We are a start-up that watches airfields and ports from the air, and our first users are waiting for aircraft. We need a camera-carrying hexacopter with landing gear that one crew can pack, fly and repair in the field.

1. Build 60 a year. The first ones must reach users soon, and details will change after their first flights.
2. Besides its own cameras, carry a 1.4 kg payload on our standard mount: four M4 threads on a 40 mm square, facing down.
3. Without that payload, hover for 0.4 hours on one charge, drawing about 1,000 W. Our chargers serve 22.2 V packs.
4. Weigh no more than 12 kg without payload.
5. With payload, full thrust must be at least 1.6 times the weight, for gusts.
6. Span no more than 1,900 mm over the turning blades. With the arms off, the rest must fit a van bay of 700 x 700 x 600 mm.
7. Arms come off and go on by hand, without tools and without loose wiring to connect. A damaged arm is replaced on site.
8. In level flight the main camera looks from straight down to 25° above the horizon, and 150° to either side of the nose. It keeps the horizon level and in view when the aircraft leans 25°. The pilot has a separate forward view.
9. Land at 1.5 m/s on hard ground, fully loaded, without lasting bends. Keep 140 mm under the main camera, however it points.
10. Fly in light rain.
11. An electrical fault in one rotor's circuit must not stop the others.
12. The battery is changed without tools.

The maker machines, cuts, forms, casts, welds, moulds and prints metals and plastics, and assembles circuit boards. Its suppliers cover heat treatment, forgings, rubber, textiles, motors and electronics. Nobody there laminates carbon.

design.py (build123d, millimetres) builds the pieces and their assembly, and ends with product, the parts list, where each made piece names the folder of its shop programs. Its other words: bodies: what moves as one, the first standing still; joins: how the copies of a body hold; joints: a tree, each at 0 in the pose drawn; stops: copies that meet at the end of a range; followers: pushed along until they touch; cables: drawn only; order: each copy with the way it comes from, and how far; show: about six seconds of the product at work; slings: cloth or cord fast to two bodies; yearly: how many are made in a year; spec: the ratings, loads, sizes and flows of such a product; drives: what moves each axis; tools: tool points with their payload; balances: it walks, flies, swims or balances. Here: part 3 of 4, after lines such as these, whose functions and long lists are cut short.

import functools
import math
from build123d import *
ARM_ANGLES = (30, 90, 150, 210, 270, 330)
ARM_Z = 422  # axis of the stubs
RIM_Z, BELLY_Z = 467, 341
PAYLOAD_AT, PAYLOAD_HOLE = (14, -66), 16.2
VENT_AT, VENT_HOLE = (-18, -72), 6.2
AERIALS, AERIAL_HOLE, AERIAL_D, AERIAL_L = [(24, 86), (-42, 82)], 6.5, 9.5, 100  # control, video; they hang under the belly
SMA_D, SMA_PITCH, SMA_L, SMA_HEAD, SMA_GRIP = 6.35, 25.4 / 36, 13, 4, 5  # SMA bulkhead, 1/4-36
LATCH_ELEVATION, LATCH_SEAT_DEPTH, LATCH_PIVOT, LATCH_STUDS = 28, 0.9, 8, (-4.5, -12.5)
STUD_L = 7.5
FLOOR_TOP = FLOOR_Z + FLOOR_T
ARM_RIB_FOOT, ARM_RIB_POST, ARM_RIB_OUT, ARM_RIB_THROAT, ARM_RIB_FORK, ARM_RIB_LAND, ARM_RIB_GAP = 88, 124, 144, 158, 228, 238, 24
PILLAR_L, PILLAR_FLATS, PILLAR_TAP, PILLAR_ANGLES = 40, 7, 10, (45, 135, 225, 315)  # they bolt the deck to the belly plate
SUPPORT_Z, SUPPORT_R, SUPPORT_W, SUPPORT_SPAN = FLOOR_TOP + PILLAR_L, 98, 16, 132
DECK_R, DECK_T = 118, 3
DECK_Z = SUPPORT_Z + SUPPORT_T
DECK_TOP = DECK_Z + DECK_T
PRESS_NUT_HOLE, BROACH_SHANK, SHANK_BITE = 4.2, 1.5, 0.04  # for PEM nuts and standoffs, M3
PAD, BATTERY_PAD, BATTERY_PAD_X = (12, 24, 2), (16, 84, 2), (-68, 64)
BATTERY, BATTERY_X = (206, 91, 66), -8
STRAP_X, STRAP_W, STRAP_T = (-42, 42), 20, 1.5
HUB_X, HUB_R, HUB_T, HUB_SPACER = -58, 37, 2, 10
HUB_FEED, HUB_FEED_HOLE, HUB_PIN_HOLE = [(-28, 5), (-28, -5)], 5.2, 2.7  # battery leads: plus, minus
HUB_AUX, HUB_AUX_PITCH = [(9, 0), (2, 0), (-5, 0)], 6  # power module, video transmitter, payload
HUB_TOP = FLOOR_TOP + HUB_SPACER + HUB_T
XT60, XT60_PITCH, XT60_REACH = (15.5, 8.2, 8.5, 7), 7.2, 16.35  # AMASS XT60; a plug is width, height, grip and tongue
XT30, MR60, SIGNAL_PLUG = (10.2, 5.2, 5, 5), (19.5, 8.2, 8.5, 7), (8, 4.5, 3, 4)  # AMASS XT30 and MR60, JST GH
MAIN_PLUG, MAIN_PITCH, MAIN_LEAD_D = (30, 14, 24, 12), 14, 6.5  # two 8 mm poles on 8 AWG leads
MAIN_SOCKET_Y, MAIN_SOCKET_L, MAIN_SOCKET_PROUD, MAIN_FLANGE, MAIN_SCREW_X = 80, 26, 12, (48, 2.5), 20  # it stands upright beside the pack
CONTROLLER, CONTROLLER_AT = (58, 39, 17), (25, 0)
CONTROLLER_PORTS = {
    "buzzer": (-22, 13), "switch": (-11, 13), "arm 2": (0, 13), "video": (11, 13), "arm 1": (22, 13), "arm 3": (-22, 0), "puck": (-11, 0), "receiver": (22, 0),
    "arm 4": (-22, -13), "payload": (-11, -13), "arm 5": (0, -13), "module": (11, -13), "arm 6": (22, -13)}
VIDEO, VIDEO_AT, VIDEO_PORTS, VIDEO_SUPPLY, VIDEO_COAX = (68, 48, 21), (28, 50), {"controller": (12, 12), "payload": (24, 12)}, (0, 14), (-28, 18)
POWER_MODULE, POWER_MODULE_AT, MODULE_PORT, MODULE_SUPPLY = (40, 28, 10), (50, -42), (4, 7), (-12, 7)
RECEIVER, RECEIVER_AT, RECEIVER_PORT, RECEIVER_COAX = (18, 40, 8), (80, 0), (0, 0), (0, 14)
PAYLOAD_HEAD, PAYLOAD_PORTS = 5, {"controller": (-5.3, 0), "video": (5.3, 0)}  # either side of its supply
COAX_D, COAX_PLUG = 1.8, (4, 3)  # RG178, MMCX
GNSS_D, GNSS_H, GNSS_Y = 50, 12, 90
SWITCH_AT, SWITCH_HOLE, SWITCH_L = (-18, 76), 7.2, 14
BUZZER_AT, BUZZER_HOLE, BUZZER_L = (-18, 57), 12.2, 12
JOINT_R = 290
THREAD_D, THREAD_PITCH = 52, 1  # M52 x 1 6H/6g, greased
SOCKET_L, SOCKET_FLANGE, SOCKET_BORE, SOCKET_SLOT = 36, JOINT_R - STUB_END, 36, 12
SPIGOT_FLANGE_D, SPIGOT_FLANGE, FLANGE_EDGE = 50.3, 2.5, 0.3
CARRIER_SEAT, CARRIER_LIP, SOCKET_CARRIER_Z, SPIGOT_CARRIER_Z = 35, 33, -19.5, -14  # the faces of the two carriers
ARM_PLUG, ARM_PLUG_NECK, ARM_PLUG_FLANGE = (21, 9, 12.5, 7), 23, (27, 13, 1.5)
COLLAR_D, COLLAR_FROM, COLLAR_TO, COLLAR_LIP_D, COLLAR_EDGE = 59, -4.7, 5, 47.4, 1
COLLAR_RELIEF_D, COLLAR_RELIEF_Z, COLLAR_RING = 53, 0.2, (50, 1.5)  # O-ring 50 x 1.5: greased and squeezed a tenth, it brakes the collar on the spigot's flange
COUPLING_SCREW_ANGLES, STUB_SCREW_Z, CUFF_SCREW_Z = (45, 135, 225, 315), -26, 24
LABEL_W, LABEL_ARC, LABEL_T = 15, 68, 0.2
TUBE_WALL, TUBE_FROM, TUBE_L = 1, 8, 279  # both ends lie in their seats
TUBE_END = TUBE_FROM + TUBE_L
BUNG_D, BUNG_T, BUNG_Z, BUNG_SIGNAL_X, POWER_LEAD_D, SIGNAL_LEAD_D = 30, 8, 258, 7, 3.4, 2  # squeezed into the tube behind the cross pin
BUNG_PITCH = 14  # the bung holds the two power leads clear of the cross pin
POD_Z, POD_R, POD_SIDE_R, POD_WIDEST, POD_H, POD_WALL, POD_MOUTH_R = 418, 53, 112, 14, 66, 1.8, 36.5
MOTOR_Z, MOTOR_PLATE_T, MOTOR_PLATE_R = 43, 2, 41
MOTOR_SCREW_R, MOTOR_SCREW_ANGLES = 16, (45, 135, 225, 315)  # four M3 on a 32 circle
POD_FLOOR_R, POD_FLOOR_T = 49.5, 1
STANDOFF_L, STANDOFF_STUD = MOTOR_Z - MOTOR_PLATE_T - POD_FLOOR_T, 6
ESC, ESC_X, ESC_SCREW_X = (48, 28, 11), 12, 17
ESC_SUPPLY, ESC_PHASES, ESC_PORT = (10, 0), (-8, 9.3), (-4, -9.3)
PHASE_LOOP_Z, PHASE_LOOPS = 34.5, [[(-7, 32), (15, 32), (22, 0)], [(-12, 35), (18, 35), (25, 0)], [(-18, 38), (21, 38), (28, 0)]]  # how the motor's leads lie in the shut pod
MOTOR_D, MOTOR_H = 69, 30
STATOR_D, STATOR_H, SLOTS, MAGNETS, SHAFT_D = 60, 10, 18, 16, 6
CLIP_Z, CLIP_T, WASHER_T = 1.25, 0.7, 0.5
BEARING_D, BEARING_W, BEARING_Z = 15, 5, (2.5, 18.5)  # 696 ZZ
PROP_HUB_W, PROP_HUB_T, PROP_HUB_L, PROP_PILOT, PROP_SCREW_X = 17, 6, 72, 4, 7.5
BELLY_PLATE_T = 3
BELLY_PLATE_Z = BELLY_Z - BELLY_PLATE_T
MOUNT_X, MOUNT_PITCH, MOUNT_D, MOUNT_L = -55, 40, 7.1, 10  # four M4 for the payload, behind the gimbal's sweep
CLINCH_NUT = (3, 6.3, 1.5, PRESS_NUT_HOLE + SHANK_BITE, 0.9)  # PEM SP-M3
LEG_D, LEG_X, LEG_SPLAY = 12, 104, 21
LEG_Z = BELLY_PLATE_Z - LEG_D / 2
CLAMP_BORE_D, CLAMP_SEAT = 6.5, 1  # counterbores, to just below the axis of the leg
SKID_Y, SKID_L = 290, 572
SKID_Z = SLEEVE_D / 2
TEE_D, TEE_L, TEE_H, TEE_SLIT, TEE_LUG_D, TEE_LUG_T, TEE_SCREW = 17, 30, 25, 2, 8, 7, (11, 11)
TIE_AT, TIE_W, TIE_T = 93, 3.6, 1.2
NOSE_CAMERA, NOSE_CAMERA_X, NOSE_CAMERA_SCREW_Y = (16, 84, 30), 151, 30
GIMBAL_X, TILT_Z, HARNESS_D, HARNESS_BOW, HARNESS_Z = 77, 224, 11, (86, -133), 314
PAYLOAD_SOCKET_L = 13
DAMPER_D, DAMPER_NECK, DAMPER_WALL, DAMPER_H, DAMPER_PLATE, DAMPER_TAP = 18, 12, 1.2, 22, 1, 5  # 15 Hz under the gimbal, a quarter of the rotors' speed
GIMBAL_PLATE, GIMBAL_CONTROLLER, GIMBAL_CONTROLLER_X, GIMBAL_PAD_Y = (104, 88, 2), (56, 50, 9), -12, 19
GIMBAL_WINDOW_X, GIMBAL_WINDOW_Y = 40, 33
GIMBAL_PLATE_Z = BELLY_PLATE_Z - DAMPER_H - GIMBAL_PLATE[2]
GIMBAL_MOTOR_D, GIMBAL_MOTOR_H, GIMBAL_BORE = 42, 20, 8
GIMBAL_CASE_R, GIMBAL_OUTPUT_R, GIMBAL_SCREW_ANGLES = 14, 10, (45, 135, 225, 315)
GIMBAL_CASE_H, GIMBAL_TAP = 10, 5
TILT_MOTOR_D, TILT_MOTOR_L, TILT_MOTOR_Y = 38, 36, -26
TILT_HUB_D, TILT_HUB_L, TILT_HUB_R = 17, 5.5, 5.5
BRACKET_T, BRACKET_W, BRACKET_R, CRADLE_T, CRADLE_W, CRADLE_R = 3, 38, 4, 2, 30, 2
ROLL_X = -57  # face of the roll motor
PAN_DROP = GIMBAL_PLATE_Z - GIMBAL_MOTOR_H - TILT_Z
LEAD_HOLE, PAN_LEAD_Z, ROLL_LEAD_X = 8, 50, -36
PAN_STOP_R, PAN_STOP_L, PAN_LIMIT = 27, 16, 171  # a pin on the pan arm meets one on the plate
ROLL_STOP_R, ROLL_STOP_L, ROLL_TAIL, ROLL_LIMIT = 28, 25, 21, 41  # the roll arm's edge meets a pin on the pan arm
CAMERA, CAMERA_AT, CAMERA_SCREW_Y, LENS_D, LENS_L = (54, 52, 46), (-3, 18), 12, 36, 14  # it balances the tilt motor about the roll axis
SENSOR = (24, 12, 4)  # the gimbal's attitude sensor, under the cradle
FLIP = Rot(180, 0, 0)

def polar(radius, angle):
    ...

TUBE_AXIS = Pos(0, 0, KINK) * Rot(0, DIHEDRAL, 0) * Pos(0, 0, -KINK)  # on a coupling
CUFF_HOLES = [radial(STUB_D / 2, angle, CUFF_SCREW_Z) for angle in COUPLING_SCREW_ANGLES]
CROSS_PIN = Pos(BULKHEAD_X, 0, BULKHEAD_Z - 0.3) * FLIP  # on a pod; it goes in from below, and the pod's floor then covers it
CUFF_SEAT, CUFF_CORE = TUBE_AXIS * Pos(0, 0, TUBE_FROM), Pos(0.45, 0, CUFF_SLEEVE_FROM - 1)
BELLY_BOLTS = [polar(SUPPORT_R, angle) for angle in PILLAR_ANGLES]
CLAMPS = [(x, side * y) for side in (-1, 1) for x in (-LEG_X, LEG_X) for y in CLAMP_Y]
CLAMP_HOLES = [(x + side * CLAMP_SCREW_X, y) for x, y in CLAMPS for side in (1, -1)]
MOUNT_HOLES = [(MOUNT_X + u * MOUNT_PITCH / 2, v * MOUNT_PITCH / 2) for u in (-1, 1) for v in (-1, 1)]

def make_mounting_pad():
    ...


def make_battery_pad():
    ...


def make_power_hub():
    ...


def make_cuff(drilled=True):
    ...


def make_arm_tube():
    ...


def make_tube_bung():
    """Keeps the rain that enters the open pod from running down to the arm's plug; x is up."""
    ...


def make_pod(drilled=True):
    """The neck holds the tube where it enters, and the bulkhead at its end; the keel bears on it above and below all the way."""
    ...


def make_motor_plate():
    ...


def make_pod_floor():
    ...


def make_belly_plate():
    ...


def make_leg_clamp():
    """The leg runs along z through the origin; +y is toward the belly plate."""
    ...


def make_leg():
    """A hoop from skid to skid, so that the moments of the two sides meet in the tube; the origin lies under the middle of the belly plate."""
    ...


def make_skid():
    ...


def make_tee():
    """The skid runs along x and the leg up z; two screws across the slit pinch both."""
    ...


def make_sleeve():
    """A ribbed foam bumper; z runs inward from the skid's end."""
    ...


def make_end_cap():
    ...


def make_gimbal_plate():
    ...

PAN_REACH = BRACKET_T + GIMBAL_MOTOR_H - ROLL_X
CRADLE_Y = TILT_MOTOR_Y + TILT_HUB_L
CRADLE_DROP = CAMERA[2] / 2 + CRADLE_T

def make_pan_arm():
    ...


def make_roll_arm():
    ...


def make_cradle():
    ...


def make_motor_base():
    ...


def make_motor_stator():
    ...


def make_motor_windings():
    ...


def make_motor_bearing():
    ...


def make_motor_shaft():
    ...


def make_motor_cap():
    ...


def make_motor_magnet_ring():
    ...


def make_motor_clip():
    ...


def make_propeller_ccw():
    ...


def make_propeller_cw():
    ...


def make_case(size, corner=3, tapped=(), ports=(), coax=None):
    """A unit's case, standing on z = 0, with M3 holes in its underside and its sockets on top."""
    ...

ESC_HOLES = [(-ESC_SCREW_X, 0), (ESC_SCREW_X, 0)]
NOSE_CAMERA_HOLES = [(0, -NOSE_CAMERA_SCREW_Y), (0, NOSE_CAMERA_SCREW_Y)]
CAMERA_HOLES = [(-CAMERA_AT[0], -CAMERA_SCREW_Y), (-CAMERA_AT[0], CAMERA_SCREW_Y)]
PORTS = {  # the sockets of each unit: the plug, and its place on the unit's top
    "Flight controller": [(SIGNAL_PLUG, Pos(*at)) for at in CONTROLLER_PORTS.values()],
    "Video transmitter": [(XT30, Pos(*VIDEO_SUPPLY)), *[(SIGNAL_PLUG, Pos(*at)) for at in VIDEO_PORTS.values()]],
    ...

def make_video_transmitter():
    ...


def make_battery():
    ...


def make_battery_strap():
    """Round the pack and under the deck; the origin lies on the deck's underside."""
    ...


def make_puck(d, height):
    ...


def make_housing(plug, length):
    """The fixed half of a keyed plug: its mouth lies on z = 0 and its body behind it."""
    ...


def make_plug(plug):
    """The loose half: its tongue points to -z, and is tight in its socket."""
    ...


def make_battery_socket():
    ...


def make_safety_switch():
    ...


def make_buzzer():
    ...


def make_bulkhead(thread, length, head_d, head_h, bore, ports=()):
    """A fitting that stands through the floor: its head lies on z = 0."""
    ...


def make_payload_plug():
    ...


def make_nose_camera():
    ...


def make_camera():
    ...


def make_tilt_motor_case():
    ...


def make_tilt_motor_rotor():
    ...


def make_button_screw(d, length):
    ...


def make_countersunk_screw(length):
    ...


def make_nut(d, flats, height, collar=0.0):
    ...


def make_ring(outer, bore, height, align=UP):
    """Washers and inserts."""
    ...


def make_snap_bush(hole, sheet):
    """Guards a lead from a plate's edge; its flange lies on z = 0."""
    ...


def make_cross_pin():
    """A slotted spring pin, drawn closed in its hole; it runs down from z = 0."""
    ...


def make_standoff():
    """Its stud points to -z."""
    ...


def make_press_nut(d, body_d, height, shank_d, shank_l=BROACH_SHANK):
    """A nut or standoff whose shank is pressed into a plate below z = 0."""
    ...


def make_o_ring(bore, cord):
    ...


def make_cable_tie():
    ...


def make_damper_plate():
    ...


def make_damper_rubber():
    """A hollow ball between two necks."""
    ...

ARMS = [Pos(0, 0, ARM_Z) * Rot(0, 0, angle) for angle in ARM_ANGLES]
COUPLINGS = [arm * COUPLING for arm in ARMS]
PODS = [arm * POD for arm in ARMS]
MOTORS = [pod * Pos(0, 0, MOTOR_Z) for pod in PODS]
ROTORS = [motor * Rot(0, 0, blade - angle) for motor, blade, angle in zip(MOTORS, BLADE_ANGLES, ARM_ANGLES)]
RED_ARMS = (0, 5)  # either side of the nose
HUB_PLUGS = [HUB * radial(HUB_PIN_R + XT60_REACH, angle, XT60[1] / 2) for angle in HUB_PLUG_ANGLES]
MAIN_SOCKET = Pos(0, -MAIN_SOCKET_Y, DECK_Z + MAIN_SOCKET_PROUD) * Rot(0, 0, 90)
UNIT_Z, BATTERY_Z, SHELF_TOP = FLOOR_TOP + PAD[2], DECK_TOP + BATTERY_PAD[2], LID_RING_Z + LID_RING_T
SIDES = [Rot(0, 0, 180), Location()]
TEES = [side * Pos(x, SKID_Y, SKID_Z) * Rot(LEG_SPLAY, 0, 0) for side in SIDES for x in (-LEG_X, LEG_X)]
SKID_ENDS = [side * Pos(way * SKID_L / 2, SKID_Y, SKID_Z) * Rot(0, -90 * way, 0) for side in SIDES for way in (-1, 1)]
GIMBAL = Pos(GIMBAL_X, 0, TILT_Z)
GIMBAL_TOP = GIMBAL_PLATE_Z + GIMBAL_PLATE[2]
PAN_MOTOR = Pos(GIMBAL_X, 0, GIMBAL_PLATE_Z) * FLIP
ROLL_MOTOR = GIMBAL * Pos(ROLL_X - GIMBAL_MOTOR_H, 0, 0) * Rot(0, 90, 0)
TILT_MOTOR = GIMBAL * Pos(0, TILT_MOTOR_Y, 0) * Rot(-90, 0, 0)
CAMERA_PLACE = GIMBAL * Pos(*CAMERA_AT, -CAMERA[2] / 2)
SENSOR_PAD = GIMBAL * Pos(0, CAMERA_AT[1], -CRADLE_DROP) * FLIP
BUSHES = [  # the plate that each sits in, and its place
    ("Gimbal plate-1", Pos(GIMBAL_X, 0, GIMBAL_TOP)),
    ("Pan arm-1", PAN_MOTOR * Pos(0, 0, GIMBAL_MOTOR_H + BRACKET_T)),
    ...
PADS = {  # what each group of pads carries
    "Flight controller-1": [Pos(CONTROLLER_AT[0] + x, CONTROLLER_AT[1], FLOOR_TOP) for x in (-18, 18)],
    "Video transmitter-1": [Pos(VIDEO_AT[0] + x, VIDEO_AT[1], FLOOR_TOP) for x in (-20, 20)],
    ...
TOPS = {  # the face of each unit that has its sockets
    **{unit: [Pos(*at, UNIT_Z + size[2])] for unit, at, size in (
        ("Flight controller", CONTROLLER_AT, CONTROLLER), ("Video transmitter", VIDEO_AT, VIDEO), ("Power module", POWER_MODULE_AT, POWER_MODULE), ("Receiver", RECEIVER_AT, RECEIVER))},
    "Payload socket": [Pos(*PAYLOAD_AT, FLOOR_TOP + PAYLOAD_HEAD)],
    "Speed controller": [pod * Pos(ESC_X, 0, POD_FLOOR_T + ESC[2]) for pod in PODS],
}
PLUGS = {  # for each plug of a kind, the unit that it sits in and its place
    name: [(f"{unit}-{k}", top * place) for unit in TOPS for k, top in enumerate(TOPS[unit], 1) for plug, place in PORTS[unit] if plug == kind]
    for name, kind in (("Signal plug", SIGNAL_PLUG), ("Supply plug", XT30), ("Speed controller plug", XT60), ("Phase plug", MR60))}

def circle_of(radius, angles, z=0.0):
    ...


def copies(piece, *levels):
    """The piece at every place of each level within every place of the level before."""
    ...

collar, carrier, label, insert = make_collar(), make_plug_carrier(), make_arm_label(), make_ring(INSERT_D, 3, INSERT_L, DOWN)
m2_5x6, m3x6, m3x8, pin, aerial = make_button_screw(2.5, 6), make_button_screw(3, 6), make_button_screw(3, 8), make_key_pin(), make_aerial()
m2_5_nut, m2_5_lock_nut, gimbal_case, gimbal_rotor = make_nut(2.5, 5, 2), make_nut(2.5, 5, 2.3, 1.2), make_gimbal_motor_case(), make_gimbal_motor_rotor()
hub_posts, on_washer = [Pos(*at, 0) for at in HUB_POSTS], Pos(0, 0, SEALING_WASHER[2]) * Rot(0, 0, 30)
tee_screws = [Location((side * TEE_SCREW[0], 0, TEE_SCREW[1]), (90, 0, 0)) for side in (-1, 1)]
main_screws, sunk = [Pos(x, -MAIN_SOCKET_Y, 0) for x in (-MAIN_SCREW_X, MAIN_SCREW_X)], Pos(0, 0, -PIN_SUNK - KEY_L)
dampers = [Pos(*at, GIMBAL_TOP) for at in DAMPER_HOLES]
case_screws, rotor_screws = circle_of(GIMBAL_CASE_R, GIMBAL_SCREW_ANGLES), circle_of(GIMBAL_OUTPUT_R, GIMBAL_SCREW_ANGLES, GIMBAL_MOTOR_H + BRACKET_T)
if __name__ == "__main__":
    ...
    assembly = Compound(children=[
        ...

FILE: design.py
        *copies(collar, [COUPLINGS[k] for k in RED_ARMS]),  # Red collar
        *copies(collar, [place for k, place in enumerate(COUPLINGS) if k not in RED_ARMS]),  # Black collar
        *copies(make_o_ring(*COLLAR_RING), COUPLINGS, [Pos(0, 0, (COLLAR_RELIEF_Z + SPIGOT_FLANGE) / 2)]),  # Collar ring
        *copies(make_cuff(), COUPLINGS),  # Cuff
        *copies(make_button_screw(2.5, 10), COUPLINGS, CUFF_HOLES),  # Cuff screw
        *copies(label, COUPLINGS, [Pos(0, 0, z) * Rot(0, 0, -LABEL_ARC / 2) for z in (STUB_SCREW_Z, CUFF_SCREW_Z)]),  # Arm label
        *copies(make_arm_tube(), COUPLINGS, [CUFF_SEAT]),  # Arm tube
        *copies(make_tube_bung(), COUPLINGS, [TUBE_AXIS * Pos(0, 0, BUNG_Z)]),  # Tube bung
        *copies(make_pod(), PODS),  # Pod
        *copies(make_cross_pin(), PODS, [CROSS_PIN]),  # Cross pin
        *copies(insert, PODS, circle_of(MOTOR_PLATE_R, MOTOR_SCREW_ANGLES, MOTOR_Z), [FLIP]),  # Pod insert
        *copies(make_motor_plate(), MOTORS, [Pos(0, 0, -MOTOR_PLATE_T)]),  # Motor plate
        *copies(make_standoff(), MOTORS, circle_of(MOTOR_PLATE_R, MOTOR_SCREW_ANGLES, -MOTOR_PLATE_T), [FLIP]),  # Pod standoff
        *copies(m3x6, MOTORS, circle_of(MOTOR_SCREW_R, MOTOR_SCREW_ANGLES, -MOTOR_PLATE_T), [FLIP]),  # Motor screw
        *copies(make_motor_base(), MOTORS),  # Motor base
        *copies(make_motor_stator(), MOTORS),  # Motor stator
        *copies(make_motor_windings(), MOTORS),  # Motor windings
        *copies(make_motor_bearing(), MOTORS, [Pos(0, 0, z) for z in BEARING_Z]),  # Motor bearing
        *copies(make_motor_shaft(), ROTORS),  # Motor shaft
        *copies(make_motor_cap(), ROTORS),  # Motor cap
        *copies(make_motor_magnet_ring(), ROTORS),  # Motor magnet ring
        *copies(make_ring(8.4, SHAFT_D, WASHER_T), ROTORS, [Pos(0, 0, CLIP_Z + CLIP_T)]),  # Motor washer
        *copies(make_motor_clip(), ROTORS, [Pos(0, 0, CLIP_Z)]),  # Motor clip
        *copies(make_propeller_cw(), ROTORS[0::2], [Pos(0, 0, MOTOR_H)]),  # Propeller CW
        *copies(make_propeller_ccw(), ROTORS[1::2], [Pos(0, 0, MOTOR_H)]),  # Propeller CCW
        *copies(make_button_screw(3, 10), ROTORS, circle_of(PROP_SCREW_X, (0, 180), MOTOR_H + PROP_HUB_T)),  # Propeller screw
        *copies(make_pod_floor(), PODS),  # Pod floor
        *copies(m3x6, PODS, circle_of(MOTOR_PLATE_R, MOTOR_SCREW_ANGLES), [FLIP]),  # Pod floor screw
        *copies(make_case(ESC, 2, ESC_HOLES, PORTS["Speed controller"]), PODS, [Pos(ESC_X, 0, POD_FLOOR_T)]),  # Speed controller
        *copies(m3x6, PODS, [Pos(ESC_X + x, y, 0) * FLIP for x, y in ESC_HOLES]),  # Speed controller screw
        Pos(0, 0, BELLY_PLATE_Z) * make_belly_plate(),  # Belly plate-1
        *copies(make_button_screw(4, 16), [Pos(*at, BELLY_PLATE_Z) * FLIP for at in BELLY_BOLTS]),  # Belly bolt
        *copies(make_ring(MOUNT_D + SHANK_BITE, 4, MOUNT_L), [Pos(*at, BELLY_Z) * FLIP for at in MOUNT_HOLES]),  # Payload standoff
        *copies(make_leg(), [Pos(x, 0, LEG_Z) for x in (-LEG_X, LEG_X)]),  # Leg
        *copies(make_leg_clamp(), [Location((*at, LEG_Z), (90, 0, 0)) for at in CLAMPS]),  # Leg clamp
        *copies(make_button_screw(3, 12), [Pos(*at, LEG_Z - CLAMP_SEAT) * FLIP for at in CLAMP_HOLES]),  # Clamp screw
        *copies(make_press_nut(*CLINCH_NUT), [Pos(*at, BELLY_Z) for at in CLAMP_HOLES]),  # Clamp nut
        *copies(make_tee(), TEES),  # Tee
        *copies(make_button_screw(2.5, 12), TEES, tee_screws, [Pos(0, 0, TEE_LUG_T / 2)]),  # Tee screw
        *copies(m2_5_lock_nut, TEES, tee_screws, [FLIP * Pos(0, 0, TEE_LUG_T / 2) * Rot(0, 0, 30)]),  # Tee nut
        *copies(make_skid(), SIDES, [Pos(0, SKID_Y, SKID_Z)]),  # Skid
        *copies(make_sleeve(), SKID_ENDS),  # Sleeve
        *copies(make_cable_tie(), SKID_ENDS, [Pos(0, 0, TIE_AT) * Rot(0, 0, 90)]),  # Sleeve tie
        *copies(make_end_cap(), SKID_ENDS),  # End cap
        Pos(HUB_X, 0, HUB_TOP - HUB_T) * make_power_hub(),  # Power hub-1
        *copies(make_press_nut(3, 5.6, HUB_SPACER, PRESS_NUT_HOLE + SHANK_BITE), hub_posts, [Pos(0, 0, FLOOR_TOP)]),  # Hub spacer
        *copies(m3x6, hub_posts, [Pos(0, 0, HUB_TOP)]),  # Hub screw
        *copies(make_housing(XT60, XT60_REACH + 2), HUB_PLUGS),  # Hub socket
        *copies(make_plug(XT60), HUB_PLUGS),  # Hub plug
        *copies(make_mounting_pad(), [place for places in PADS.values() for place in places]),  # Mounting pad
        Pos(*CONTROLLER_AT, UNIT_Z) * make_case(CONTROLLER, ports=PORTS["Flight controller"]),  # Flight controller-1
        Pos(*VIDEO_AT, UNIT_Z) * make_video_transmitter(),  # Video transmitter-1
        Pos(*POWER_MODULE_AT, UNIT_Z) * make_case(POWER_MODULE, ports=PORTS["Power module"]),  # Power module-1
        Pos(*RECEIVER_AT, UNIT_Z) * make_case(RECEIVER, 2, ports=PORTS["Receiver"], coax=RECEIVER_COAX),  # Receiver-1
        *copies(make_plug(SIGNAL_PLUG), [place for _, place in PLUGS["Signal plug"]]),  # Signal plug
        *copies(make_plug(XT30), [place for _, place in PLUGS["Supply plug"]]),  # Supply plug
        *copies(make_plug(XT60), [place for _, place in PLUGS["Speed controller plug"]]),  # Speed controller plug
        *copies(make_plug(MR60), [place for _, place in PLUGS["Phase plug"]]),  # Phase plug

        *copies(make_bulkhead(SMA_D, SMA_L, 9, SMA_HEAD, 4.6), [Pos(*at, FLOOR_TOP) for at in AERIALS]),  # Aerial socket
        *copies(make_nut(SMA_D, 8, 2), [Pos(*at, BELLY_Z) * FLIP for at in AERIALS]),  # Aerial nut
        Pos(*AERIALS[0], FLOOR_TOP - SMA_L + SMA_GRIP) * aerial,  # Control aerial-1
        Pos(*AERIALS[1], FLOOR_TOP - SMA_L + SMA_GRIP) * aerial,  # Video aerial-1
        Pos(0, GNSS_Y, SHELF_TOP + PAD[2]) * make_puck(GNSS_D, GNSS_H),  # Satellite puck-1
        Pos(*BUZZER_AT, BELLY_Z) * FLIP * make_buzzer(),  # Buzzer-1
        Pos(*BUZZER_AT, FLOOR_TOP) * make_nut(12, 15, 3),  # Buzzer nut-1
        Pos(*SWITCH_AT, BELLY_Z) * FLIP * make_safety_switch(),  # Safety switch-1
        Pos(*SWITCH_AT, FLOOR_TOP) * make_nut(7, 10, 2),  # Switch nut-1
        Pos(BATTERY_X, 0, BATTERY_Z) * make_battery(),  # Battery-1
        *copies(make_battery_pad(), [Pos(x, 0, DECK_TOP) for x in BATTERY_PAD_X]),  # Battery pad
        *copies(make_battery_strap(), [Pos(x, 0, DECK_Z) for x in STRAP_X]),  # Battery strap
        MAIN_SOCKET * make_battery_socket(),  # Battery socket-1
        *copies(make_button_screw(3, 10), main_screws, [Pos(0, 0, DECK_Z + MAIN_FLANGE[1])]),  # Battery socket screw
        *copies(make_press_nut(3, 5.6, 1.5, PRESS_NUT_HOLE + SHANK_BITE), main_screws, [Pos(0, 0, SUPPORT_Z) * FLIP]),  # Battery socket nut
        MAIN_SOCKET * make_plug(MAIN_PLUG),  # Battery plug-1
        Pos(*VENT_AT, FLOOR_TOP) * make_bulkhead(6, 9, 11, 4, 2.5),  # Vent-1
        Pos(*VENT_AT, BELLY_Z) * FLIP * make_nut(6, 10, 3.2),  # Vent nut-1
        Pos(*PAYLOAD_AT, FLOOR_TOP) * make_bulkhead(16, PAYLOAD_SOCKET_L, 20, PAYLOAD_HEAD, 11.97, PORTS["Payload socket"]),  # Payload socket-1
        Pos(*PAYLOAD_AT, BELLY_Z) * FLIP * make_nut(16, 19, 3),  # Payload nut-1
        Pos(*PAYLOAD_AT, FLOOR_TOP - PAYLOAD_SOCKET_L) * make_payload_plug(),  # Payload plug-1
        Pos(NOSE_CAMERA_X, 0, BELLY_Z) * make_nose_camera(),  # Nose camera-1
        *copies(m3x8, [Pos(NOSE_CAMERA_X + x, y, BELLY_PLATE_Z) * FLIP for x, y in NOSE_CAMERA_HOLES]),  # Nose camera screw
        *copies(make_damper_plate(), dampers, [Location(), Pos(0, 0, DAMPER_H) * FLIP]),  # Damper plate
        *copies(make_damper_rubber(), dampers, [Pos(0, 0, DAMPER_H / 2)]),  # Damper rubber
        *copies(make_countersunk_screw(6), dampers, [Pos(0, 0, DAMPER_H + BELLY_PLATE_T)]),  # Damper top screw
        *copies(m3x6, dampers, [Pos(0, 0, -GIMBAL_PLATE[2]) * FLIP]),  # Damper screw
        Pos(GIMBAL_X, 0, GIMBAL_PLATE_Z) * make_gimbal_plate(),  # Gimbal plate-1
        Pos(GIMBAL_X + GIMBAL_CONTROLLER_X, 0, GIMBAL_TOP + PAD[2]) * make_case(GIMBAL_CONTROLLER),  # Gimbal controller-1
        *copies(make_ring(PRESS_NUT_HOLE, 3, PAN_STOP_L), [GIMBAL], [Pos(PAN_STOP_R, 0, GIMBAL_TOP - TILT_Z) * FLIP, Pos(-PAN_STOP_R, 0, PAN_DROP - BRACKET_T)]),  # Pan stop
        GIMBAL * Pos(-PAN_REACH, 0, ROLL_STOP_R) * Rot(0, 90, 0) * make_ring(PRESS_NUT_HOLE, 3, ROLL_STOP_L),  # Roll stop-1
        *copies(gimbal_case, [PAN_MOTOR, ROLL_MOTOR]),  # Gimbal motor case
        *copies(gimbal_rotor, [PAN_MOTOR, ROLL_MOTOR]),  # Gimbal motor rotor
        TILT_MOTOR * make_tilt_motor_case(),  # Tilt motor case-1
        TILT_MOTOR * make_tilt_motor_rotor(),  # Tilt motor rotor-1
        GIMBAL * Pos(-PAN_REACH, 0, PAN_DROP) * FLIP * make_pan_arm(),  # Pan arm-1
        GIMBAL * Location(Plane((ROLL_X, TILT_MOTOR_Y, 0), x_dir=(0, 1, 0), z_dir=(1, 0, 0))) * make_roll_arm(),  # Roll arm-1
        GIMBAL * Pos(0, CRADLE_Y, -CRADLE_DROP) * Rot(0, 0, 90) * make_cradle(),  # Cradle-1
        *copies(m2_5x6, [PAN_MOTOR * Pos(0, 0, -GIMBAL_PLATE[2]), ROLL_MOTOR * Pos(0, 0, -BRACKET_T)], case_screws, [FLIP]),  # Gimbal case screw
        *copies(m2_5x6, [TILT_MOTOR * Pos(0, 0, BRACKET_T)], case_screws),  # Gimbal case screw
        *copies(m2_5x6, [PAN_MOTOR, ROLL_MOTOR], rotor_screws),  # Gimbal rotor screw
        *copies(m2_5x6, [TILT_MOTOR], circle_of(TILT_HUB_R, GIMBAL_SCREW_ANGLES, TILT_HUB_L + CRADLE_T)),  # Gimbal rotor screw
        *copies(make_snap_bush(LEAD_HOLE, BRACKET_T), [place for _, place in BUSHES]),  # Lead bush
        CAMERA_PLACE * make_camera(),  # Camera-1
        *copies(m3x6, [CAMERA_PLACE * Pos(*at, -CRADLE_T) * FLIP for at in CAMERA_HOLES]),  # Camera screw
        SENSOR_PAD * Pos(0, 0, PAD[2]) * make_case(SENSOR, 2),  # Attitude sensor-1
    ])


# Wiring


def at(place, x=0.0, y=0.0, z=0.0):
    return (place * Pos(x, y, z)).position


def way(place, x=0.0, y=0.0, z=1.0):
    return [round(v, 4) for v in at(place, x, y, z) - place.position]


def lead(d, colour, corners, bodies="frame"):
    """A lead that runs from corner to corner, each rounded to five diameters or as far as there is room."""
    points = [Vector(corner) for corner in corners]
    bodies = [bodies] * len(points) if isinstance(bodies, str) else bodies
    runs = [b - a for a, b in zip(points, points[1:])]
    halves = [0, *[math.tan(math.radians(a.get_angle(b)) / 2) for a, b in zip(runs, runs[1:])], 0]
    through = [(bodies[0], points[0], runs[0])]
    for k in range(1, len(points) - 1):
        radius = min(5 * d, *[runs[j].length / max(halves[j] + halves[j + 1], 0.01) for j in (k - 1, k)])
        before, after = (points[k] + run.normalized() * sign * radius * halves[k] for run, sign in ((runs[k - 1], -1), (runs[k], 1)))
        through += [(bodies[k], before, runs[k - 1]), (bodies[k], after, runs[k])]
    through.append((bodies[-1], points[-1], runs[-1]))
    kept = [p for p, q in zip(through, through[1:]) if (p[1] - q[1]).length > 0.5] + through[-1:]
    return {"d": d, "finish": f"{colour} rubber", "through": [[body, [round(v, 2) for v in point], [round(v, 3) for v in run.normalized()]] for body, point, run in kept]}


POLES = (("red", 1), ("black", -1))
UNDER, LOOM_Z, OVER = 374.5, 380, 384.5  # the battery's leads run at the middle level; the others cross under or over them, below the deck


def outlet(unit, port=0, across=0.0, copy=0):
    """Where a lead leaves the plug in one of a unit's sockets."""
    plug, place = PORTS[unit][port]
    return tuple(at(TOPS[unit][copy] * place, 0, across, plug[2]))


def controller(name):
    return outlet("Flight controller", list(CONTROLLER_PORTS).index(name))


def arch(d, colour, start, end, z, *by):
    return lead(d, colour, [start, *[(x, y, z) for x, y in (start[:2], *by, end[:2])], end])


def arm_leads(k):
    """From the hub and the flight controller to an arm's receptacle, from its plug to the speed controller, and on to the motor.
    They cross the arm rib in its fork. Those in the pod have slack, so that the pod's floor can be let down with the speed controller."""
    arm, plug, pod, tube = ARMS[k], HUB_PLUGS[k], PODS[k], COUPLINGS[k] * TUBE_AXIS
    side = 1 if ARM_ANGLES[k] < 180 else -1  # the side of the arm rib on which the power leads pass
    receptacle, plug_back = JOINT_R + SOCKET_CARRIER_Z - ARM_PLUG[2], JOINT_R + SPIGOT_CARRIER_Z + ARM_PLUG[2]
    fork, low, grip = ARM_RIB_FORK - 2, UNDER - ARM_Z, XT60[2]
    leads = []
    for colour, pole in POLES:
        y, beside = -pole * XT60_PITCH / 2, side * 8 - pole * 2
        start = [at(plug, 0, y, grip), at(plug, 0, y, grip + 6)]
        cross = {0: [at(plug, -14, y, grip + 19), at(arm, 100, beside, low + 1)], 1: [at(arm, 98, beside + side * 4, low)], 4: [at(arm, 98, beside + side * 4, low)], 5: [at(plug, -7, y, grip + 19), at(arm, 100, beside, low - 4)]}
        leads.append(lead(POWER_LEAD_D, colour, [*start, *cross.get(k, []), at(arm, 130, beside, low + 9), at(arm, 165, beside, -6), at(arm, fork, beside, 0), at(arm, receptacle - 10, y, 0), at(arm, receptacle, y, 0)]))
        end, apart = outlet("Speed controller", 0, y, k), [at(tube, 0, pole * BUNG_PITCH / 2, z) for z in (BUNG_Z - 10, TUBE_END + 8)]
        leads.append(lead(POWER_LEAD_D, colour, [at(arm, plug_back, y, 0), at(tube, 0, -y, 45), *apart, at(pod, 0, y, 31), (*end[:2], POD_Z + 31), end]))
    pin, level = controller(f"arm {k + 1}"), OVER if k in (1, 2, 3) else LOOM_Z + 2
    round_socket = [(MAIN_FLANGE[0] / 2 + 3, -MAIN_SOCKET_Y + 20, level), (MAIN_FLANGE[0] / 2 + 3, -MAIN_SOCKET_Y - 10, level)] if k == 4 else [at(arm, 80, -side * 5, level - ARM_Z)]
    leads.append(lead(SIGNAL_LEAD_D, "orange", [
        pin, (*pin[:2], level), *round_socket, at(arm, 126, -side * 5, level - ARM_Z), at(arm, 165, -side * 8, -6), at(arm, 225, -side * 8, 0), at(arm, receptacle, -side * 8, 0)]))
    end, high = outlet("Speed controller", 2, 0, k), at(tube, BUNG_SIGNAL_X, -ESC_PORT[1] / 2, TUBE_END - 7)
    leads.append(lead(SIGNAL_LEAD_D, "orange", [
        at(arm, plug_back, -side * 8, 0), at(tube, 0, side * 8, 45), at(tube, BUNG_SIGNAL_X, side * 2, TUBE_L / 2), at(tube, BUNG_SIGNAL_X, 0, BUNG_Z - 10), at(tube, BUNG_SIGNAL_X, 0, BUNG_Z + BUNG_T + 3), high,
        at(pod, -10, ESC_PORT[1], high.Z - POD_Z), (*end[:2], high.Z), end]))
    for phase, loop in enumerate(PHASE_LOOPS, -1):
        start = outlet("Speed controller", 1, 6 * phase, k)
        leads.append(lead(2.6, "black", [start, (*start[:2], POD_Z + PHASE_LOOP_Z), *[at(pod, *corner, PHASE_LOOP_Z) for corner in loop], at(pod, *loop[-1], MOTOR_Z)]))
    return leads


def supply_leads():
    leads, nose, mouth = [], BATTERY_X + BATTERY[0] / 2, MAIN_SOCKET.position.Z
    for (colour, pole), (x, y) in zip(POLES, HUB_FEED):
        beside, bow, high = pole * MAIN_PITCH / 2, nose + 20, mouth + MAIN_PLUG[2] + 24 - 4 * pole
        leads.append(lead(MAIN_LEAD_D, colour, [(nose, -8, high), (bow, -8, high), (bow, -38, high), (80, -MAIN_SOCKET_Y, high), (beside, -MAIN_SOCKET_Y, high), (beside, -MAIN_SOCKET_Y, mouth + MAIN_PLUG[2])]))
        run = [(beside, MAIN_PLUG[1] / 2 - MAIN_SOCKET_Y), (beside, 6 * pole - 42), (6 * pole - 70, 5 * pole - 40), (HUB_X + x, y)]
        leads.append(lead(MAIN_LEAD_D, colour, [*[(u, v, LOOM_Z) for u, v in run], (HUB_X + x, y, HUB_TOP)]))
    for (x, y), unit, level in zip(HUB_AUX, ("Power module", "Video transmitter", "Payload socket"), (LOOM_Z - 1, LOOM_Z + 1, UNDER)):
        leads += [arch(2, colour, (HUB_X + x, y + pole * HUB_AUX_PITCH / 2, HUB_TOP), outlet(unit, 0, pole * 2.5), level) for colour, pole in POLES]
    return leads


def signal_leads():
    """The puck's lead passes behind the deck's edge, and has its slack along the hinge."""
    puck, puck_z, behind = controller("puck"), SHELF_TOP + PAD[2] + GNSS_H / 2, -DECK_R - 6
    coax = [tuple(at(TOPS[unit][0], *place, COAX_PLUG[1])) for unit, place in (("Receiver", RECEIVER_COAX), ("Video transmitter", VIDEO_COAX))]
    control, video = ((*place, FLOOR_TOP + SMA_HEAD) for place in AERIALS)
    return [
        arch(2.5, "black", controller("module"), outlet("Power module", 1), UNDER + 2),
        arch(2, "black", controller("receiver"), outlet("Receiver"), UNDER),
        arch(2, "black", controller("video"), outlet("Video transmitter", 1), LOOM_Z + 1),
        arch(2, "black", controller("payload"), outlet("Payload socket", 1), UNDER, (18, -45)),
        arch(2, "grey", outlet("Video transmitter", 2), outlet("Payload socket", 2), OVER + 0.5, (64, 0), (48, -50)),
        arch(1.5, "black", controller("switch"), (*SWITCH_AT, BELLY_Z + SWITCH_L), OVER),
        arch(1.5, "black", controller("buzzer"), (*BUZZER_AT, BELLY_Z + BUZZER_L), OVER),
        arch(COAX_D, "brown", coax[0], control, UNDER - 2, (70, 40), (57, 80)),
        arch(COAX_D, "brown", coax[1], video, LOOM_Z),
        lead(3, "black", [
            puck, (*puck[:2], OVER), (-20, 8, OVER), (behind, 30, OVER), (behind, 30, RIM_Z - 30), (-116, 14, RIM_Z - 4), (-108, -24, RIM_Z), (-86, -10, RIM_Z + 4), (-100, 30, puck_z), (-60, GNSS_Y, puck_z),
            (-GNSS_D / 2, GNSS_Y, puck_z)], ["frame"] * 6 + ["lid"] * 5),
    ]


def gimbal_leads():
    box_z, (bow_x, bow_y), side = GIMBAL_TOP + PAD[2] + GIMBAL_CONTROLLER[2] / 2, HARNESS_BOW, GIMBAL_CONTROLLER[1] / 2
    back, under, roll_case = GIMBAL_X - PAN_REACH - 12, TILT_Z + PAN_DROP - BRACKET_T - 5, GIMBAL_X - PAN_REACH + 9
    roll_face, can_y, window, beside = GIMBAL_X + ROLL_X + BRACKET_T, TILT_MOTOR_Y - 14, GIMBAL_WINDOW_Y, CRADLE_Y + 8
    sensor = at(SENSOR_PAD, SENSOR[0] / 2, 0, PAD[2] + SENSOR[2] / 2)
    return [
        lead(HARNESS_D, "black", [(PAYLOAD_AT[0], PAYLOAD_AT[1] - 18, HARNESS_Z), (PAYLOAD_AT[0], bow_y, HARNESS_Z), (bow_x, bow_y, HARNESS_Z), (bow_x, -82, HARNESS_Z), (bow_x - 2, -56, box_z), (bow_x - 2, -side, box_z)]),
        lead(2.5, "black", [(NOSE_CAMERA_X, 0, BELLY_Z), (NOSE_CAMERA_X, 0, box_z - 3), (GIMBAL_X + GIMBAL_CONTROLLER_X + GIMBAL_CONTROLLER[0] / 2, 0, box_z - 3)]),
        lead(2, "black", [(GIMBAL_X, side, box_z), (GIMBAL_X, window, box_z), (GIMBAL_X, window, GIMBAL_PLATE_Z - 4), (GIMBAL_X, GIMBAL_MOTOR_D / 2, GIMBAL_PLATE_Z - 4)]),
        lead(1.6, "black", [(GIMBAL_X, 1.5, GIMBAL_TOP + PAD[2]), (GIMBAL_X, 1.5, under), (roll_case, 8, under), (roll_case, 8, TILT_Z + math.sqrt(GIMBAL_MOTOR_D ** 2 / 4 - 8 ** 2))], ["frame", "pan", "pan", "pan"]),
        lead(2, "black", [(GIMBAL_X, -1, GIMBAL_TOP + PAD[2]), (GIMBAL_X, -1, under), (roll_face + 8, -1, under), (roll_face - 8, 0, TILT_Z + PAN_LEAD_Z), (back, 0, TILT_Z + PAN_LEAD_Z), (back, 0, TILT_Z), (roll_face + 7, 0, TILT_Z),
                          (GIMBAL_X + ROLL_LEAD_X, TILT_MOTOR_Y + 11, TILT_Z), (GIMBAL_X + ROLL_LEAD_X, can_y, TILT_Z), (GIMBAL_X - TILT_MOTOR_D / 2, can_y, TILT_Z)], ["frame"] + ["pan"] * 5 + ["roll"] * 4),
        lead(2, "black", [(GIMBAL_X - 1, CRADLE_Y, TILT_Z), (GIMBAL_X - 1, CAMERA_AT[1] - CAMERA[1] / 2, TILT_Z)], "tilt"),  # these two lie beyond the tilt motor's slip ring
        lead(1.5, "black", [(GIMBAL_X + 1, CRADLE_Y, TILT_Z), (GIMBAL_X + 1, beside, TILT_Z), (sensor.X + 9, beside, TILT_Z), (sensor.X + 9, beside, sensor.Z), (sensor.X + 9, sensor.Y, sensor.Z), sensor], "tilt"),
    ]


# The product

SIX = range(1, 7)
ABOVE, BELOW = [0, 0, 1], [0, 0, -1]
CARBON, MOULDED_CARBON = "#34343a paint", "#34343a plastic"
MOTOR = "brushless outrunner motor 6010, 280 KV, 22.2 V, 35 A, propeller pilot 4"
GIMBAL_MOTOR = "brushless gimbal motor 42 x 20, hollow shaft, magnetic encoder, 12 V 1 A"
TILT_UNIT = "brushless gimbal motor 38 x 36, sealed, slip ring, magnetic encoder, 12 V 1 A"
HINGE_UNIT = "brass butt hinge 40 x 40 x 1.2 with a grooved loose pin"
LATCH_UNIT = "toggle latch 40 x 15, wire bail, M2.5 studs, stainless, 200 N"
DAMPER = "hollow silicone ball damper 18 x 22 for gimbals, 1.5 N/mm, two M3 tapped ends, fail-safe"
MOTOR_FIXED, MOTOR_TURNING = ("Motor base", "Motor stator", "Motor windings"), ("Motor shaft", "Motor cap", "Motor magnet ring", "Motor washer", "Motor clip")
COLLARS = ["Red collar-1", *[f"Black collar-{k}" for k in range(1, 5)], "Red collar-2"]
PROPELLERS = [f"Propeller {'CCW' if k % 2 else 'CW'}-{k // 2 + 1}" for k in range(6)]
PAD_NAMES = {unit: [f"Mounting pad-{n}" for n, owner in enumerate((u for u in PADS for _ in PADS[u]), 1) if owner == unit] for unit in PADS}


def some(name, count, k=1):
    """The k-th set of so many copies."""
    return [f"{name}-{n}" for n in range(count * (k - 1) + 1, count * k + 1)]


def plugs_in(*units):
    return [f"{name}-{n}" for name, plugs in PLUGS.items() for n, (unit, _) in enumerate(plugs, 1) if unit in units]


def made(folder, material, finish, **more):
    return {"folder": folder, "material": material, "finish": finish, **more}


def bought(name, material, finish, grams, threads=None, **more):
    return {"bought": name, "material": material, "finish": finish, "grams": grams, **({"threads": threads} if threads else {}), **more}


def standard(name, finish="stainless steel"):
    return {"bought": name, "material": "stainless steel 304", "finish": finish}


def screw(size, finish="stainless steel", head="ISO7380"):
    """Everything shakes, so every screw without a lock nut has a patch, which also seals its thread."""
    return standard(f"{head} {size} with locking patch", finish)


def threads(d, pitch, places, start, end, male=False):
    return [{"male": male, "d": d, "pitch": pitch, "from": [x, y, start], "to": [x, y, end]} for x, y in places]


def ring_of(radius, angles=GIMBAL_SCREW_ANGLES):
    return [polar(radius, angle) for angle in angles]


def put(names, direction=None, travel=30, **more):
    return {"put": [names] if isinstance(names, str) else names, **({"from": direction, "travel": travel} if direction else {}), **more}


def radial_screws(name, k):
    return [put(copy, way(COUPLINGS[k - 1], *polar(1, angle), 0), 12) for copy, angle in zip(some(name, 4, k), COUPLING_SCREW_ANGLES)]


def socket_steps(k):
    out, top, bottom = way(COUPLINGS[k - 1]), way(COUPLINGS[k - 1], 1, 0, 0), way(COUPLINGS[k - 1], -1, 0, 0)
    return [
        {"group": f"socket {k}", "steps": [
            put(f"Socket-{k}"), put(f"Key pin-{k}", top), put(f"Carrier pin-{2 * k - 1}", bottom), put(f"Plug carrier-{2 * k - 1}", out), put(f"Arm receptacle-{k}", out, 45)]},
        put(f"@socket {k}", out, 50), *radial_screws("Stub screw", k),
    ]


def arm_steps(k):
    out, inward, along, top = way(COUPLINGS[k - 1]), way(COUPLINGS[k - 1], z=-1), way(COUPLINGS[k - 1] * TUBE_AXIS), way(COUPLINGS[k - 1], 1, 0, 0)
    motor = [f"{part}-{k}" for part in MOTOR_FIXED + MOTOR_TURNING] + some("Motor bearing", 2, k)
    return [
        {"group": f"pod {k}", "steps": [put(f"Pod-{k}"), put(some("Pod insert", 4, k), BELOW, 60)]},
        {"group": f"pod floor {k}", "steps": [put(f"Pod floor-{k}"), put(f"Speed controller-{k}", ABOVE), put(some("Speed controller screw", 2, k), BELOW), put(plugs_in(f"Speed controller-{k}"), ABOVE)]},
        {"group": f"collar {k}", "steps": [put(COLLARS[k - 1]), put(f"Collar ring-{k}", inward)]},
        {"group": f"arm {k}", "steps": [
            put(f"Spigot-{k}"), put(f"Spigot seal-{k}", inward), put(f"Carrier pin-{2 * k}", [-v for v in top]), put(f"Plug carrier-{2 * k}", inward), put(f"Arm plug-{k}", inward), put(f"@collar {k}", out, 45),
            put(f"Cuff-{k}", out, 45), put(f"Arm tube-{k}", along, 60), *radial_screws("Cuff screw", k), put(f"Tube bung-{k}", along), put(f"@pod {k}", along, 60),
            put(f"Cross pin-{k}", BELOW, 45),
            put(f"Motor plate-{k}", BELOW, 60), put(some("Pod standoff", 4, k), BELOW, 60), put(motor, ABOVE, 40), put(some("Motor screw", 4, k), BELOW, 60),
            put(f"@pod floor {k}", BELOW), put(some("Pod floor screw", 4, k), BELOW)]},
        put(f"@arm {k}", out, 40), put(some("Arm label", 2, k), top),
    ]


def gear_steps(k):
    """One side's skid is pushed up onto the ends of the two hoops."""
    ends, tee = [way(SIDES[k - 1], x, 0, 0) for x in (-1, 1)], TEES[2 * k - 1]
    return [
        {"group": f"skid {k}", "steps": [
            put(f"Skid-{k}"), *[put(name, end, 220) for name, end in zip(some("Tee", 2, k), ends)],
            *[put(f"{name}-{2 * k - 1 + j}", ends[j], 130) for name in ("Sleeve", "End cap") for j in (0, 1)], put(some("Sleeve tie", 2, k), in_place="tied")]},
        put(f"@skid {k}", way(tee, z=-1), 40), put(some("Tee screw", 4, k), way(tee, 0, -1, 0)), put(some("Tee nut", 4, k), way(tee, 0, 1, 0)),
    ]


def stuck(unit, direction=ABOVE, travel=140):
    return [put(PAD_NAMES[unit], direction, travel), put(unit, direction, travel)]


def slid(name, angle, inward):
    """In through the opening, then outward under the rim."""
    return put(name, path=[[*polar(-inward, angle), 0], [0, 0, 140]])


def hinge(name, on, place, axis, **more):
    return {"name": name, "type": "hinge", "on": on, "moves": name, "at": list(place.position), "axis": axis, **more}


product = {
    "name": "Shell-body surveillance hexacopter",
    "yearly": 60,
    "balances": True,
    "pieces": {
        "Body shell": made("body_shell", "PA6", CARBON),
        "Lid": made("lid", "ASA", "white plastic"),
        "Lid ring": made("lid_ring", "phenolic laminate", "#b9c9a8 plastic"),
        "Lid gasket": made("lid_gasket", "foam", "black foam"),
        **{name: made(name.lower().replace(" ", "_"), "phenolic laminate", "#26262a plastic") for name in ("Floor plate", "Wall rib", "Deck support", "Deck", "Plug carrier")},
        "Arm rib": made("arm_rib", "aluminium 6061-T6", "black anodised"),
        "Belly plate": made("belly_plate", "aluminium 7075-T6", "black anodised"),
        "Mounting pad": made("mounting_pad", "foam", "grey foam"),
        "Battery pad": made("battery_pad", "rubber", "black rubber"),
        "Tube bung": made("tube_bung", "foam", "black foam"),
        "Power hub": made("power_hub", "FR4", "green plastic"),
        "Socket": made("socket", "aluminium 6061-T6", "black anodised", threads=threads(THREAD_D, THREAD_PITCH, [(0, 0)], 0, -SOCKET_FLANGE, True)),
        "Spigot": made("spigot", "aluminium 6061-T6", "black anodised"),
        **{f"{colour} collar": made("collar", "aluminium 6061-T6", f"{colour.lower()} anodised", threads=threads(THREAD_D, THREAD_PITCH, [(0, 0)], COLLAR_FROM, COLLAR_RELIEF_Z)) for colour in ("Red", "Black")},
        "Cuff": made("cuff", "PA6-GF30", MOULDED_CARBON),
        "Arm tube": made("arm_tube", "aluminium 6061-T6", CARBON),
        "Pod": made("pod", "PA6-GF30", MOULDED_CARBON),
        "Motor plate": made("motor_plate", "aluminium 6061-T6", "black anodised"),
        "Pod floor": made("pod_floor", "aluminium 6061-T6", "black anodised"),
        "Leg": made("leg", "aluminium 7075-T6", "black anodised"),
        "Leg clamp": made("leg_clamp", "aluminium 6061-T6", "black anodised"),
        "Skid": made("skid", "aluminium 7075-T6", "black anodised"),
        "Tee": made("tee", "PA12", "black plastic"),
        "Sleeve": made("sleeve", "foam", "#2a2a2c foam"),
        "End cap": made("end_cap", "PA12", "#d8243c plastic"),
        **{name: made(name.lower().replace(" ", "_"), "aluminium 5052-H32", "black anodised") for name in ("Gimbal plate", "Pan arm", "Roll arm", "Cradle")},
        "Motor base": bought(MOTOR, "aluminium", "black anodised", 32, threads(3, 0.5, ring_of(MOTOR_SCREW_R), 0, 4.5)),
        "Motor stator": bought(MOTOR, "silicon steel", "#30343a paint", 68),
        "Motor windings": bought(MOTOR, "copper", "#b8482c paint", 48),
        "Motor bearing": bought(MOTOR, "bearing steel", "steel", 3.7),
        "Motor shaft": bought(MOTOR, "stainless steel", "stainless steel", 7),
        "Motor cap": bought(MOTOR, "aluminium", "aluminium", 22, threads(3, 0.5, ring_of(PROP_SCREW_X, (0, 180)), MOTOR_H, MOTOR_H - 5.2)),
        "Motor magnet ring": bought(MOTOR, "steel and magnets", "black paint", 55),
        "Motor washer": bought(MOTOR, "brass", "brass", 0.1),
        "Motor clip": bought(MOTOR, "stainless spring steel", "stainless steel", 0.3),
        **{f"Propeller {hand}": bought(f"carbon propeller 20 x 8 inch, {hand}", "carbon composite", "#4c4e58 paint", 42) for hand in ("CW", "CCW")},
        "Speed controller": bought("brushless speed controller 40 A, 26 V, potted, CAN, with current telemetry", "aluminium", "black anodised", 32, threads(3, 0.5, ESC_HOLES, 0, 6)),
        **{name: bought(HINGE_UNIT, "brass", "brass", grams) for name, grams in (("Hinge fixed leaf", 9), ("Hinge moving leaf", 8), ("Hinge pin", 1.2))},
        "Latch base": bought(LATCH_UNIT, "stainless steel", "stainless steel", 2.3, threads(2.5, 0.45, [(x, 0) for x in LATCH_STUDS], 0, -STUD_L, True)),
        "Latch lever": bought(LATCH_UNIT, "stainless steel", "stainless steel", 3),
        "Latch bail": bought(LATCH_UNIT, "stainless steel", "stainless steel", 1.1),
        "Latch catch": bought("slotted catch plate for toggle latch 40, stainless", "stainless steel", "stainless steel", 1.7),
        "Lid stay": bought("braided polyester cord 2 mm, 900 N, knotted at both ends", "polyester cord", "black fabric", 1.2, flexible=True),
        "Arm receptacle": bought("keyed floating snap-in receptacle, two poles 60 A and two signal pins", "PA66", "yellow plastic", 5),
        "Arm plug": bought("keyed floating snap-in plug, two poles 60 A and two signal pins", "PA66", "yellow plastic", 5),
        "Hub socket": bought("XT60PW board connector, 60 A", "PA66", "yellow plastic", 4),
        **{name: bought("XT60 cable plug, 60 A", "PA66", "yellow plastic", 4) for name in ("Hub plug", "Speed controller plug")},
        "Phase plug": bought("MR60 cable plug, three poles, 60 A", "PA66", "yellow plastic", 5),
        "Supply plug": bought("XT30 cable plug, 15 A", "PA66", "yellow plastic", 1),
        "Signal plug": bought("JST GH cable plug, keyed, 1.25 pitch", "PA66", "white plastic", 0.2),
        "Battery socket": bought("angled panel connector, two 8 mm poles for 8 AWG, 150 A, 250 A peak", "PA66", "yellow plastic", 22),
        "Battery plug": bought("anti-spark plug, two 8 mm poles for 8 AWG, 150 A, 250 A peak", "PA66", "yellow plastic", 22),
        "Battery": bought("high-density lithium polymer battery 6S 22.2 V 26 Ah 10C, with thermistor and a protection board that trips later than a 40 A fuse clears", "lithium polymer", "#2c3f66 plastic", 2500),
        "Battery strap": bought("hook-and-loop battery strap 20 x 400", "nylon webbing", "black fabric", 8, flexible=True),
        "Flight controller": bought("flight controller with gyroscopes, accelerometers and barometer, 5 V 3 W", "aluminium", "aluminium", 46),
        "Video transmitter": bought("digital video transmitter 2.4 GHz with fan and aerial socket, 26 V 8 W", "aluminium", "aluminium", 70),
        "Power module": bought("power module with voltage monitor, 26 V to 5 V 3 A", "aluminium", "aluminium", 36),
        "Receiver": bought("radio control receiver 868 MHz with aerial socket, 5 V 0.5 W", "ABS", "black plastic", 12),
        **{f"{link} aerial": bought(f"whip aerial {band}, SMA", "TPU", "black plastic", 9, threads(SMA_D, SMA_PITCH, [(0, 0)], 0, -SMA_GRIP)) for link, band in (("Control", "868 MHz"), ("Video", "2.4 GHz"))},
        "Aerial socket": bought("sealed SMA bulkhead socket on an RG178 lead", "brass", "gold", 3, threads(SMA_D, SMA_PITCH, [(0, 0)], 0, -SMA_L, True)),
        "Aerial nut": bought("panel nut 1/4-36", "brass", "gold", 0.4, threads(SMA_D, SMA_PITCH, [(0, 0)], 0, 2)),
        "Satellite puck": bought("satellite receiver and compass, 5 V 0.5 W", "ABS", "white plastic", 34),
        "Buzzer": bought("sealed panel buzzer M12, 5 V", "ABS", "black plastic", 3, threads(12, 1, [(0, 0)], 0, -BUZZER_L, True)),
        "Buzzer nut": bought("panel nut M12 x 1", "PA66", "black plastic", 0.3, threads(12, 1, [(0, 0)], 0, 3)),
        "Safety switch": bought("sealed safety push switch M7, 5 V", "PA66", "red plastic", 3, threads(7, 0.75, [(0, 0)], 0, -8, True)),
        "Switch nut": bought("panel nut M7 x 0.75", "brass", "nickel", 0.7, threads(7, 0.75, [(0, 0)], 0, 2)),
        "Vent": bought("membrane vent M6 x 0.75", "PA66", "black plastic", 1, threads(6, 0.75, [(0, 0)], 0, -9, True)),
        "Vent nut": bought("panel nut M6 x 0.75", "PA66", "black plastic", 0.3, threads(6, 0.75, [(0, 0)], 0, 3.2)),
        "Payload socket": bought("sealed circular panel socket M16, 12 poles, 5 A", "aluminium", "black anodised", 8, threads(16, 1, [(0, 0)], 0, -PAYLOAD_SOCKET_L, True)),
        "Payload nut": bought("panel nut M16 x 1", "aluminium", "black anodised", 1, threads(16, 1, [(0, 0)], 0, 3)),
        "Payload plug": bought("angled circular plug M16, 12 poles, 5 A", "PA66", "black plastic", 14),
        "Nose camera": bought("pilot's camera with two lamps, 12 V 3 W", "aluminium", "#3c3c3e anodised", 55, threads(3, 0.5, NOSE_CAMERA_HOLES, 0, 6)),
        "Camera": bought("day and night zoom camera, 12 V 4 W", "aluminium", "black anodised", 210, threads(3, 0.5, CAMERA_HOLES, 0, 6)),
        "Gimbal controller": bought("three-axis gimbal controller with video switch, 26 V in, 12 V 1.5 A an axis", "aluminium", "black anodised", 35),
        "Attitude sensor": bought("potted gimbal sensor with gyroscopes and accelerometers, 5 V 0.1 W", "ABS", "black plastic", 2),
        "Gimbal motor case": bought(GIMBAL_MOTOR, "aluminium and copper", "black anodised", 48, threads(2.5, 0.45, ring_of(GIMBAL_CASE_R), 0, GIMBAL_TAP)),
        "Gimbal motor rotor": bought(GIMBAL_MOTOR, "aluminium and steel", "black anodised", 34, threads(2.5, 0.45, ring_of(GIMBAL_OUTPUT_R), GIMBAL_MOTOR_H, GIMBAL_MOTOR_H - GIMBAL_TAP)),
        "Tilt motor case": bought(TILT_UNIT, "aluminium and copper", "black anodised", 62, threads(2.5, 0.45, ring_of(GIMBAL_CASE_R), 0, -GIMBAL_TAP)),
        "Tilt motor rotor": bought(TILT_UNIT, "aluminium and steel", "black anodised", 26, threads(2.5, 0.45, ring_of(TILT_HUB_R), TILT_HUB_L, TILT_HUB_L - GIMBAL_TAP)),
        "Damper plate": bought(DAMPER, "stainless steel", "stainless steel", 1.5, threads(3, 0.5, [(0, 0)], 0, DAMPER_TAP)),
        "Damper rubber": bought(DAMPER, "silicone", "black rubber", 1.7),
        "Hub spacer": bought("knurled broaching standoff M3 x 10 for laminate, PEM KFSE", "stainless steel", "stainless steel", 1.5, threads(3, 0.5, [(0, 0)], HUB_SPACER, -BROACH_SHANK)),
        "Battery socket nut": bought("knurled broaching nut M3 for laminate, PEM KFS2", "stainless steel", "stainless steel", 0.3, threads(3, 0.5, [(0, 0)], 1.5, -BROACH_SHANK)),
        "Deck pillar": bought("hexagon standoff M4 x 40, female-female, 7 across flats, aluminium", "aluminium", "black anodised", 4,
                              threads(4, 0.7, [(0, 0)], 0, PILLAR_TAP) + threads(4, 0.7, [(0, 0)], PILLAR_L, PILLAR_L - PILLAR_TAP)),
        "Pod standoff": bought("male-female hexagon standoff M3 x 40 + 6, 5.5 across flats, aluminium, with locking patch", "aluminium", "black anodised", 2.8,
                               threads(3, 0.5, [(0, 0)], -0.75, -STANDOFF_STUD, True) + threads(3, 0.5, [(0, 0)], STANDOFF_L, STANDOFF_L - STANDOFF_STUD - 1)),

        "Lead bush": bought("nylon snap bush for an 8 mm hole, bore 6.4", "PA66", "black plastic", 0.1),
        "Sleeve tie": bought("cable tie 3.6 x 200, nylon, 180 N", "PA66", "black plastic", 1, flexible=True),
        "Arm label": bought("adhesive label tape 15 mm, yellow", "PET", "#f0e02a plastic", 0.1, flexible=True),
        "Spigot seal": {"bought": "ORING 37x1", "material": "rubber NBR"},
        "Collar ring": {"bought": "ORING 50x1.5", "material": "rubber NBR"},
        "Sealing washer": {"bought": "NYLON M2.5"},
        "Hinge clip": standard("DIN6799 1.5"),
        **{name: standard("ISO2338 2x6") for name in ("Key pin", "Carrier pin")},
        "Cross pin": bought("slotted spring pin ISO 8752 3 x 40, stainless", "stainless spring steel", "stainless steel", 1.3, flexible=True),
        "Pod insert": {"bought": "INSERT M3x5"},
        "Clamp nut": bought("self-clinching nut M3, hardened stainless, for hard sheet, PEM SP", "stainless steel", "stainless steel", 0.3, threads(3, 0.5, [(0, 0)], CLINCH_NUT[2], -CLINCH_NUT[4])),
        "Payload standoff": bought("self-clinching standoff M4 x 10, hardened stainless, for hard sheet, PEM SO4", "stainless steel", "stainless steel", 2.1, threads(4, 0.7, [(0, 0)], MOUNT_L, 0)),
        "Pan stop": standard("STANDOFF M3x16"),
        "Roll stop": standard("STANDOFF M3x25"),
        "Tee screw": standard("ISO7380 M2.5x12", "black"),
        **{name: bought("nylon-insert lock nut M2.5, 5 across flats, 3.5 high", "stainless steel 304", "stainless steel", 0.3, threads(2.5, 0.45, [(0, 0)], 0, 3.5)) for name in ("Latch nut", "Tee nut")},
        **{name: standard("ISO4032 M2.5") for name in ("Hinge nut", "Catch nut")},
        "Stub screw": screw("M2.5x5", "black"),
        "Cuff screw": screw("M2.5x10", "black"),
        "Hinge screw": screw("M2.5x8"),
        **{name: screw("M2.5x6") for name in ("Lid ring screw", "Catch screw", "Gimbal case screw", "Gimbal rotor screw")},
        **{name: screw("M3x6") for name in ("Motor screw", "Pod floor screw", "Speed controller screw", "Hub screw", "Damper screw", "Camera screw")},
        "Battery socket screw": screw("M3x10"),
        "Nose camera screw": screw("M3x8"),
        "Damper top screw": screw("M3x6", head="ISO10642"),
        "Propeller screw": screw("M3x10"),
        "Clamp screw": screw("M3x12"),
        "Deck screw": screw("M4x14"),
        "Belly bolt": screw("M4x16"),
    },
    "bodies": {
        "frame": ["Body shell-1"],
        **{f"rotor {k}": [*[f"{part}-{k}" for part in MOTOR_TURNING], PROPELLERS[k - 1], *some("Propeller screw", 2, k)] for k in SIX},
        **{f"collar {k}": [COLLARS[k - 1], f"Collar ring-{k}"] for k in SIX},
        "lid": ["Lid-1", "Lid ring-1", "Hinge moving leaf-1", *some("Lid ring screw", 2), *some("Hinge nut", 2, 2), "Latch catch-1", *some("Catch screw", 2), *some("Catch nut", 2),
                *some("Sealing washer", 2, 3), "Satellite puck-1", *PAD_NAMES["Satellite puck-1"]],
        "lever": ["Latch lever-1"],
        "bail": ["Latch bail-1"],
        "pan": ["Gimbal motor rotor-1", "Pan arm-1", *some("Gimbal rotor screw", 4), "Gimbal motor case-2", *some("Gimbal case screw", 4, 2), *some("Lead bush", 4)[1:], "Pan stop-2", "Roll stop-1"],
        "roll": ["Gimbal motor rotor-2", "Roll arm-1", *some("Gimbal rotor screw", 4, 2), "Tilt motor case-1", *some("Gimbal case screw", 4, 3), *some("Lead bush", 2, 3)],
        "tilt": ["Tilt motor rotor-1", "Cradle-1", *some("Gimbal rotor screw", 4, 3), "Camera-1", *some("Camera screw", 2), "Attitude sensor-1", *PAD_NAMES["Attitude sensor-1"]],
    },
    "joins": [
        *[[name, "Body shell-1", "glue"] for name in ("Lid gasket-1", *some("Wall rib", 6), *some("Arm rib", 6), *some("Socket", 6))],
        *[[f"Arm rib-{k}", other, "glue"] for k in SIX for other in ("Floor plate-1", f"Socket-{k}", f"Deck support-{(k + 2) // 3}")],
        *[[name, "Deck support-2", "press"] for name in some("Battery socket nut", 2)],
        *[[name, "Floor plate-1", "press"] for name in some("Hub spacer", 4)],
        *[[name, "Belly plate-1", "press"] for name in some("Clamp nut", 16) + some("Payload standoff", 4)],
        ["Pan stop-1", "Gimbal plate-1", "press"], ["Pan stop-2", "Pan arm-1", "press"], ["Roll stop-1", "Pan arm-1", "press"],
        ["Lid ring-1", "Lid-1", "glue"], ["Lid stay-1", "Deck-1", "tie"], ["Lid stay-1", "Lid ring-1", "tie"],
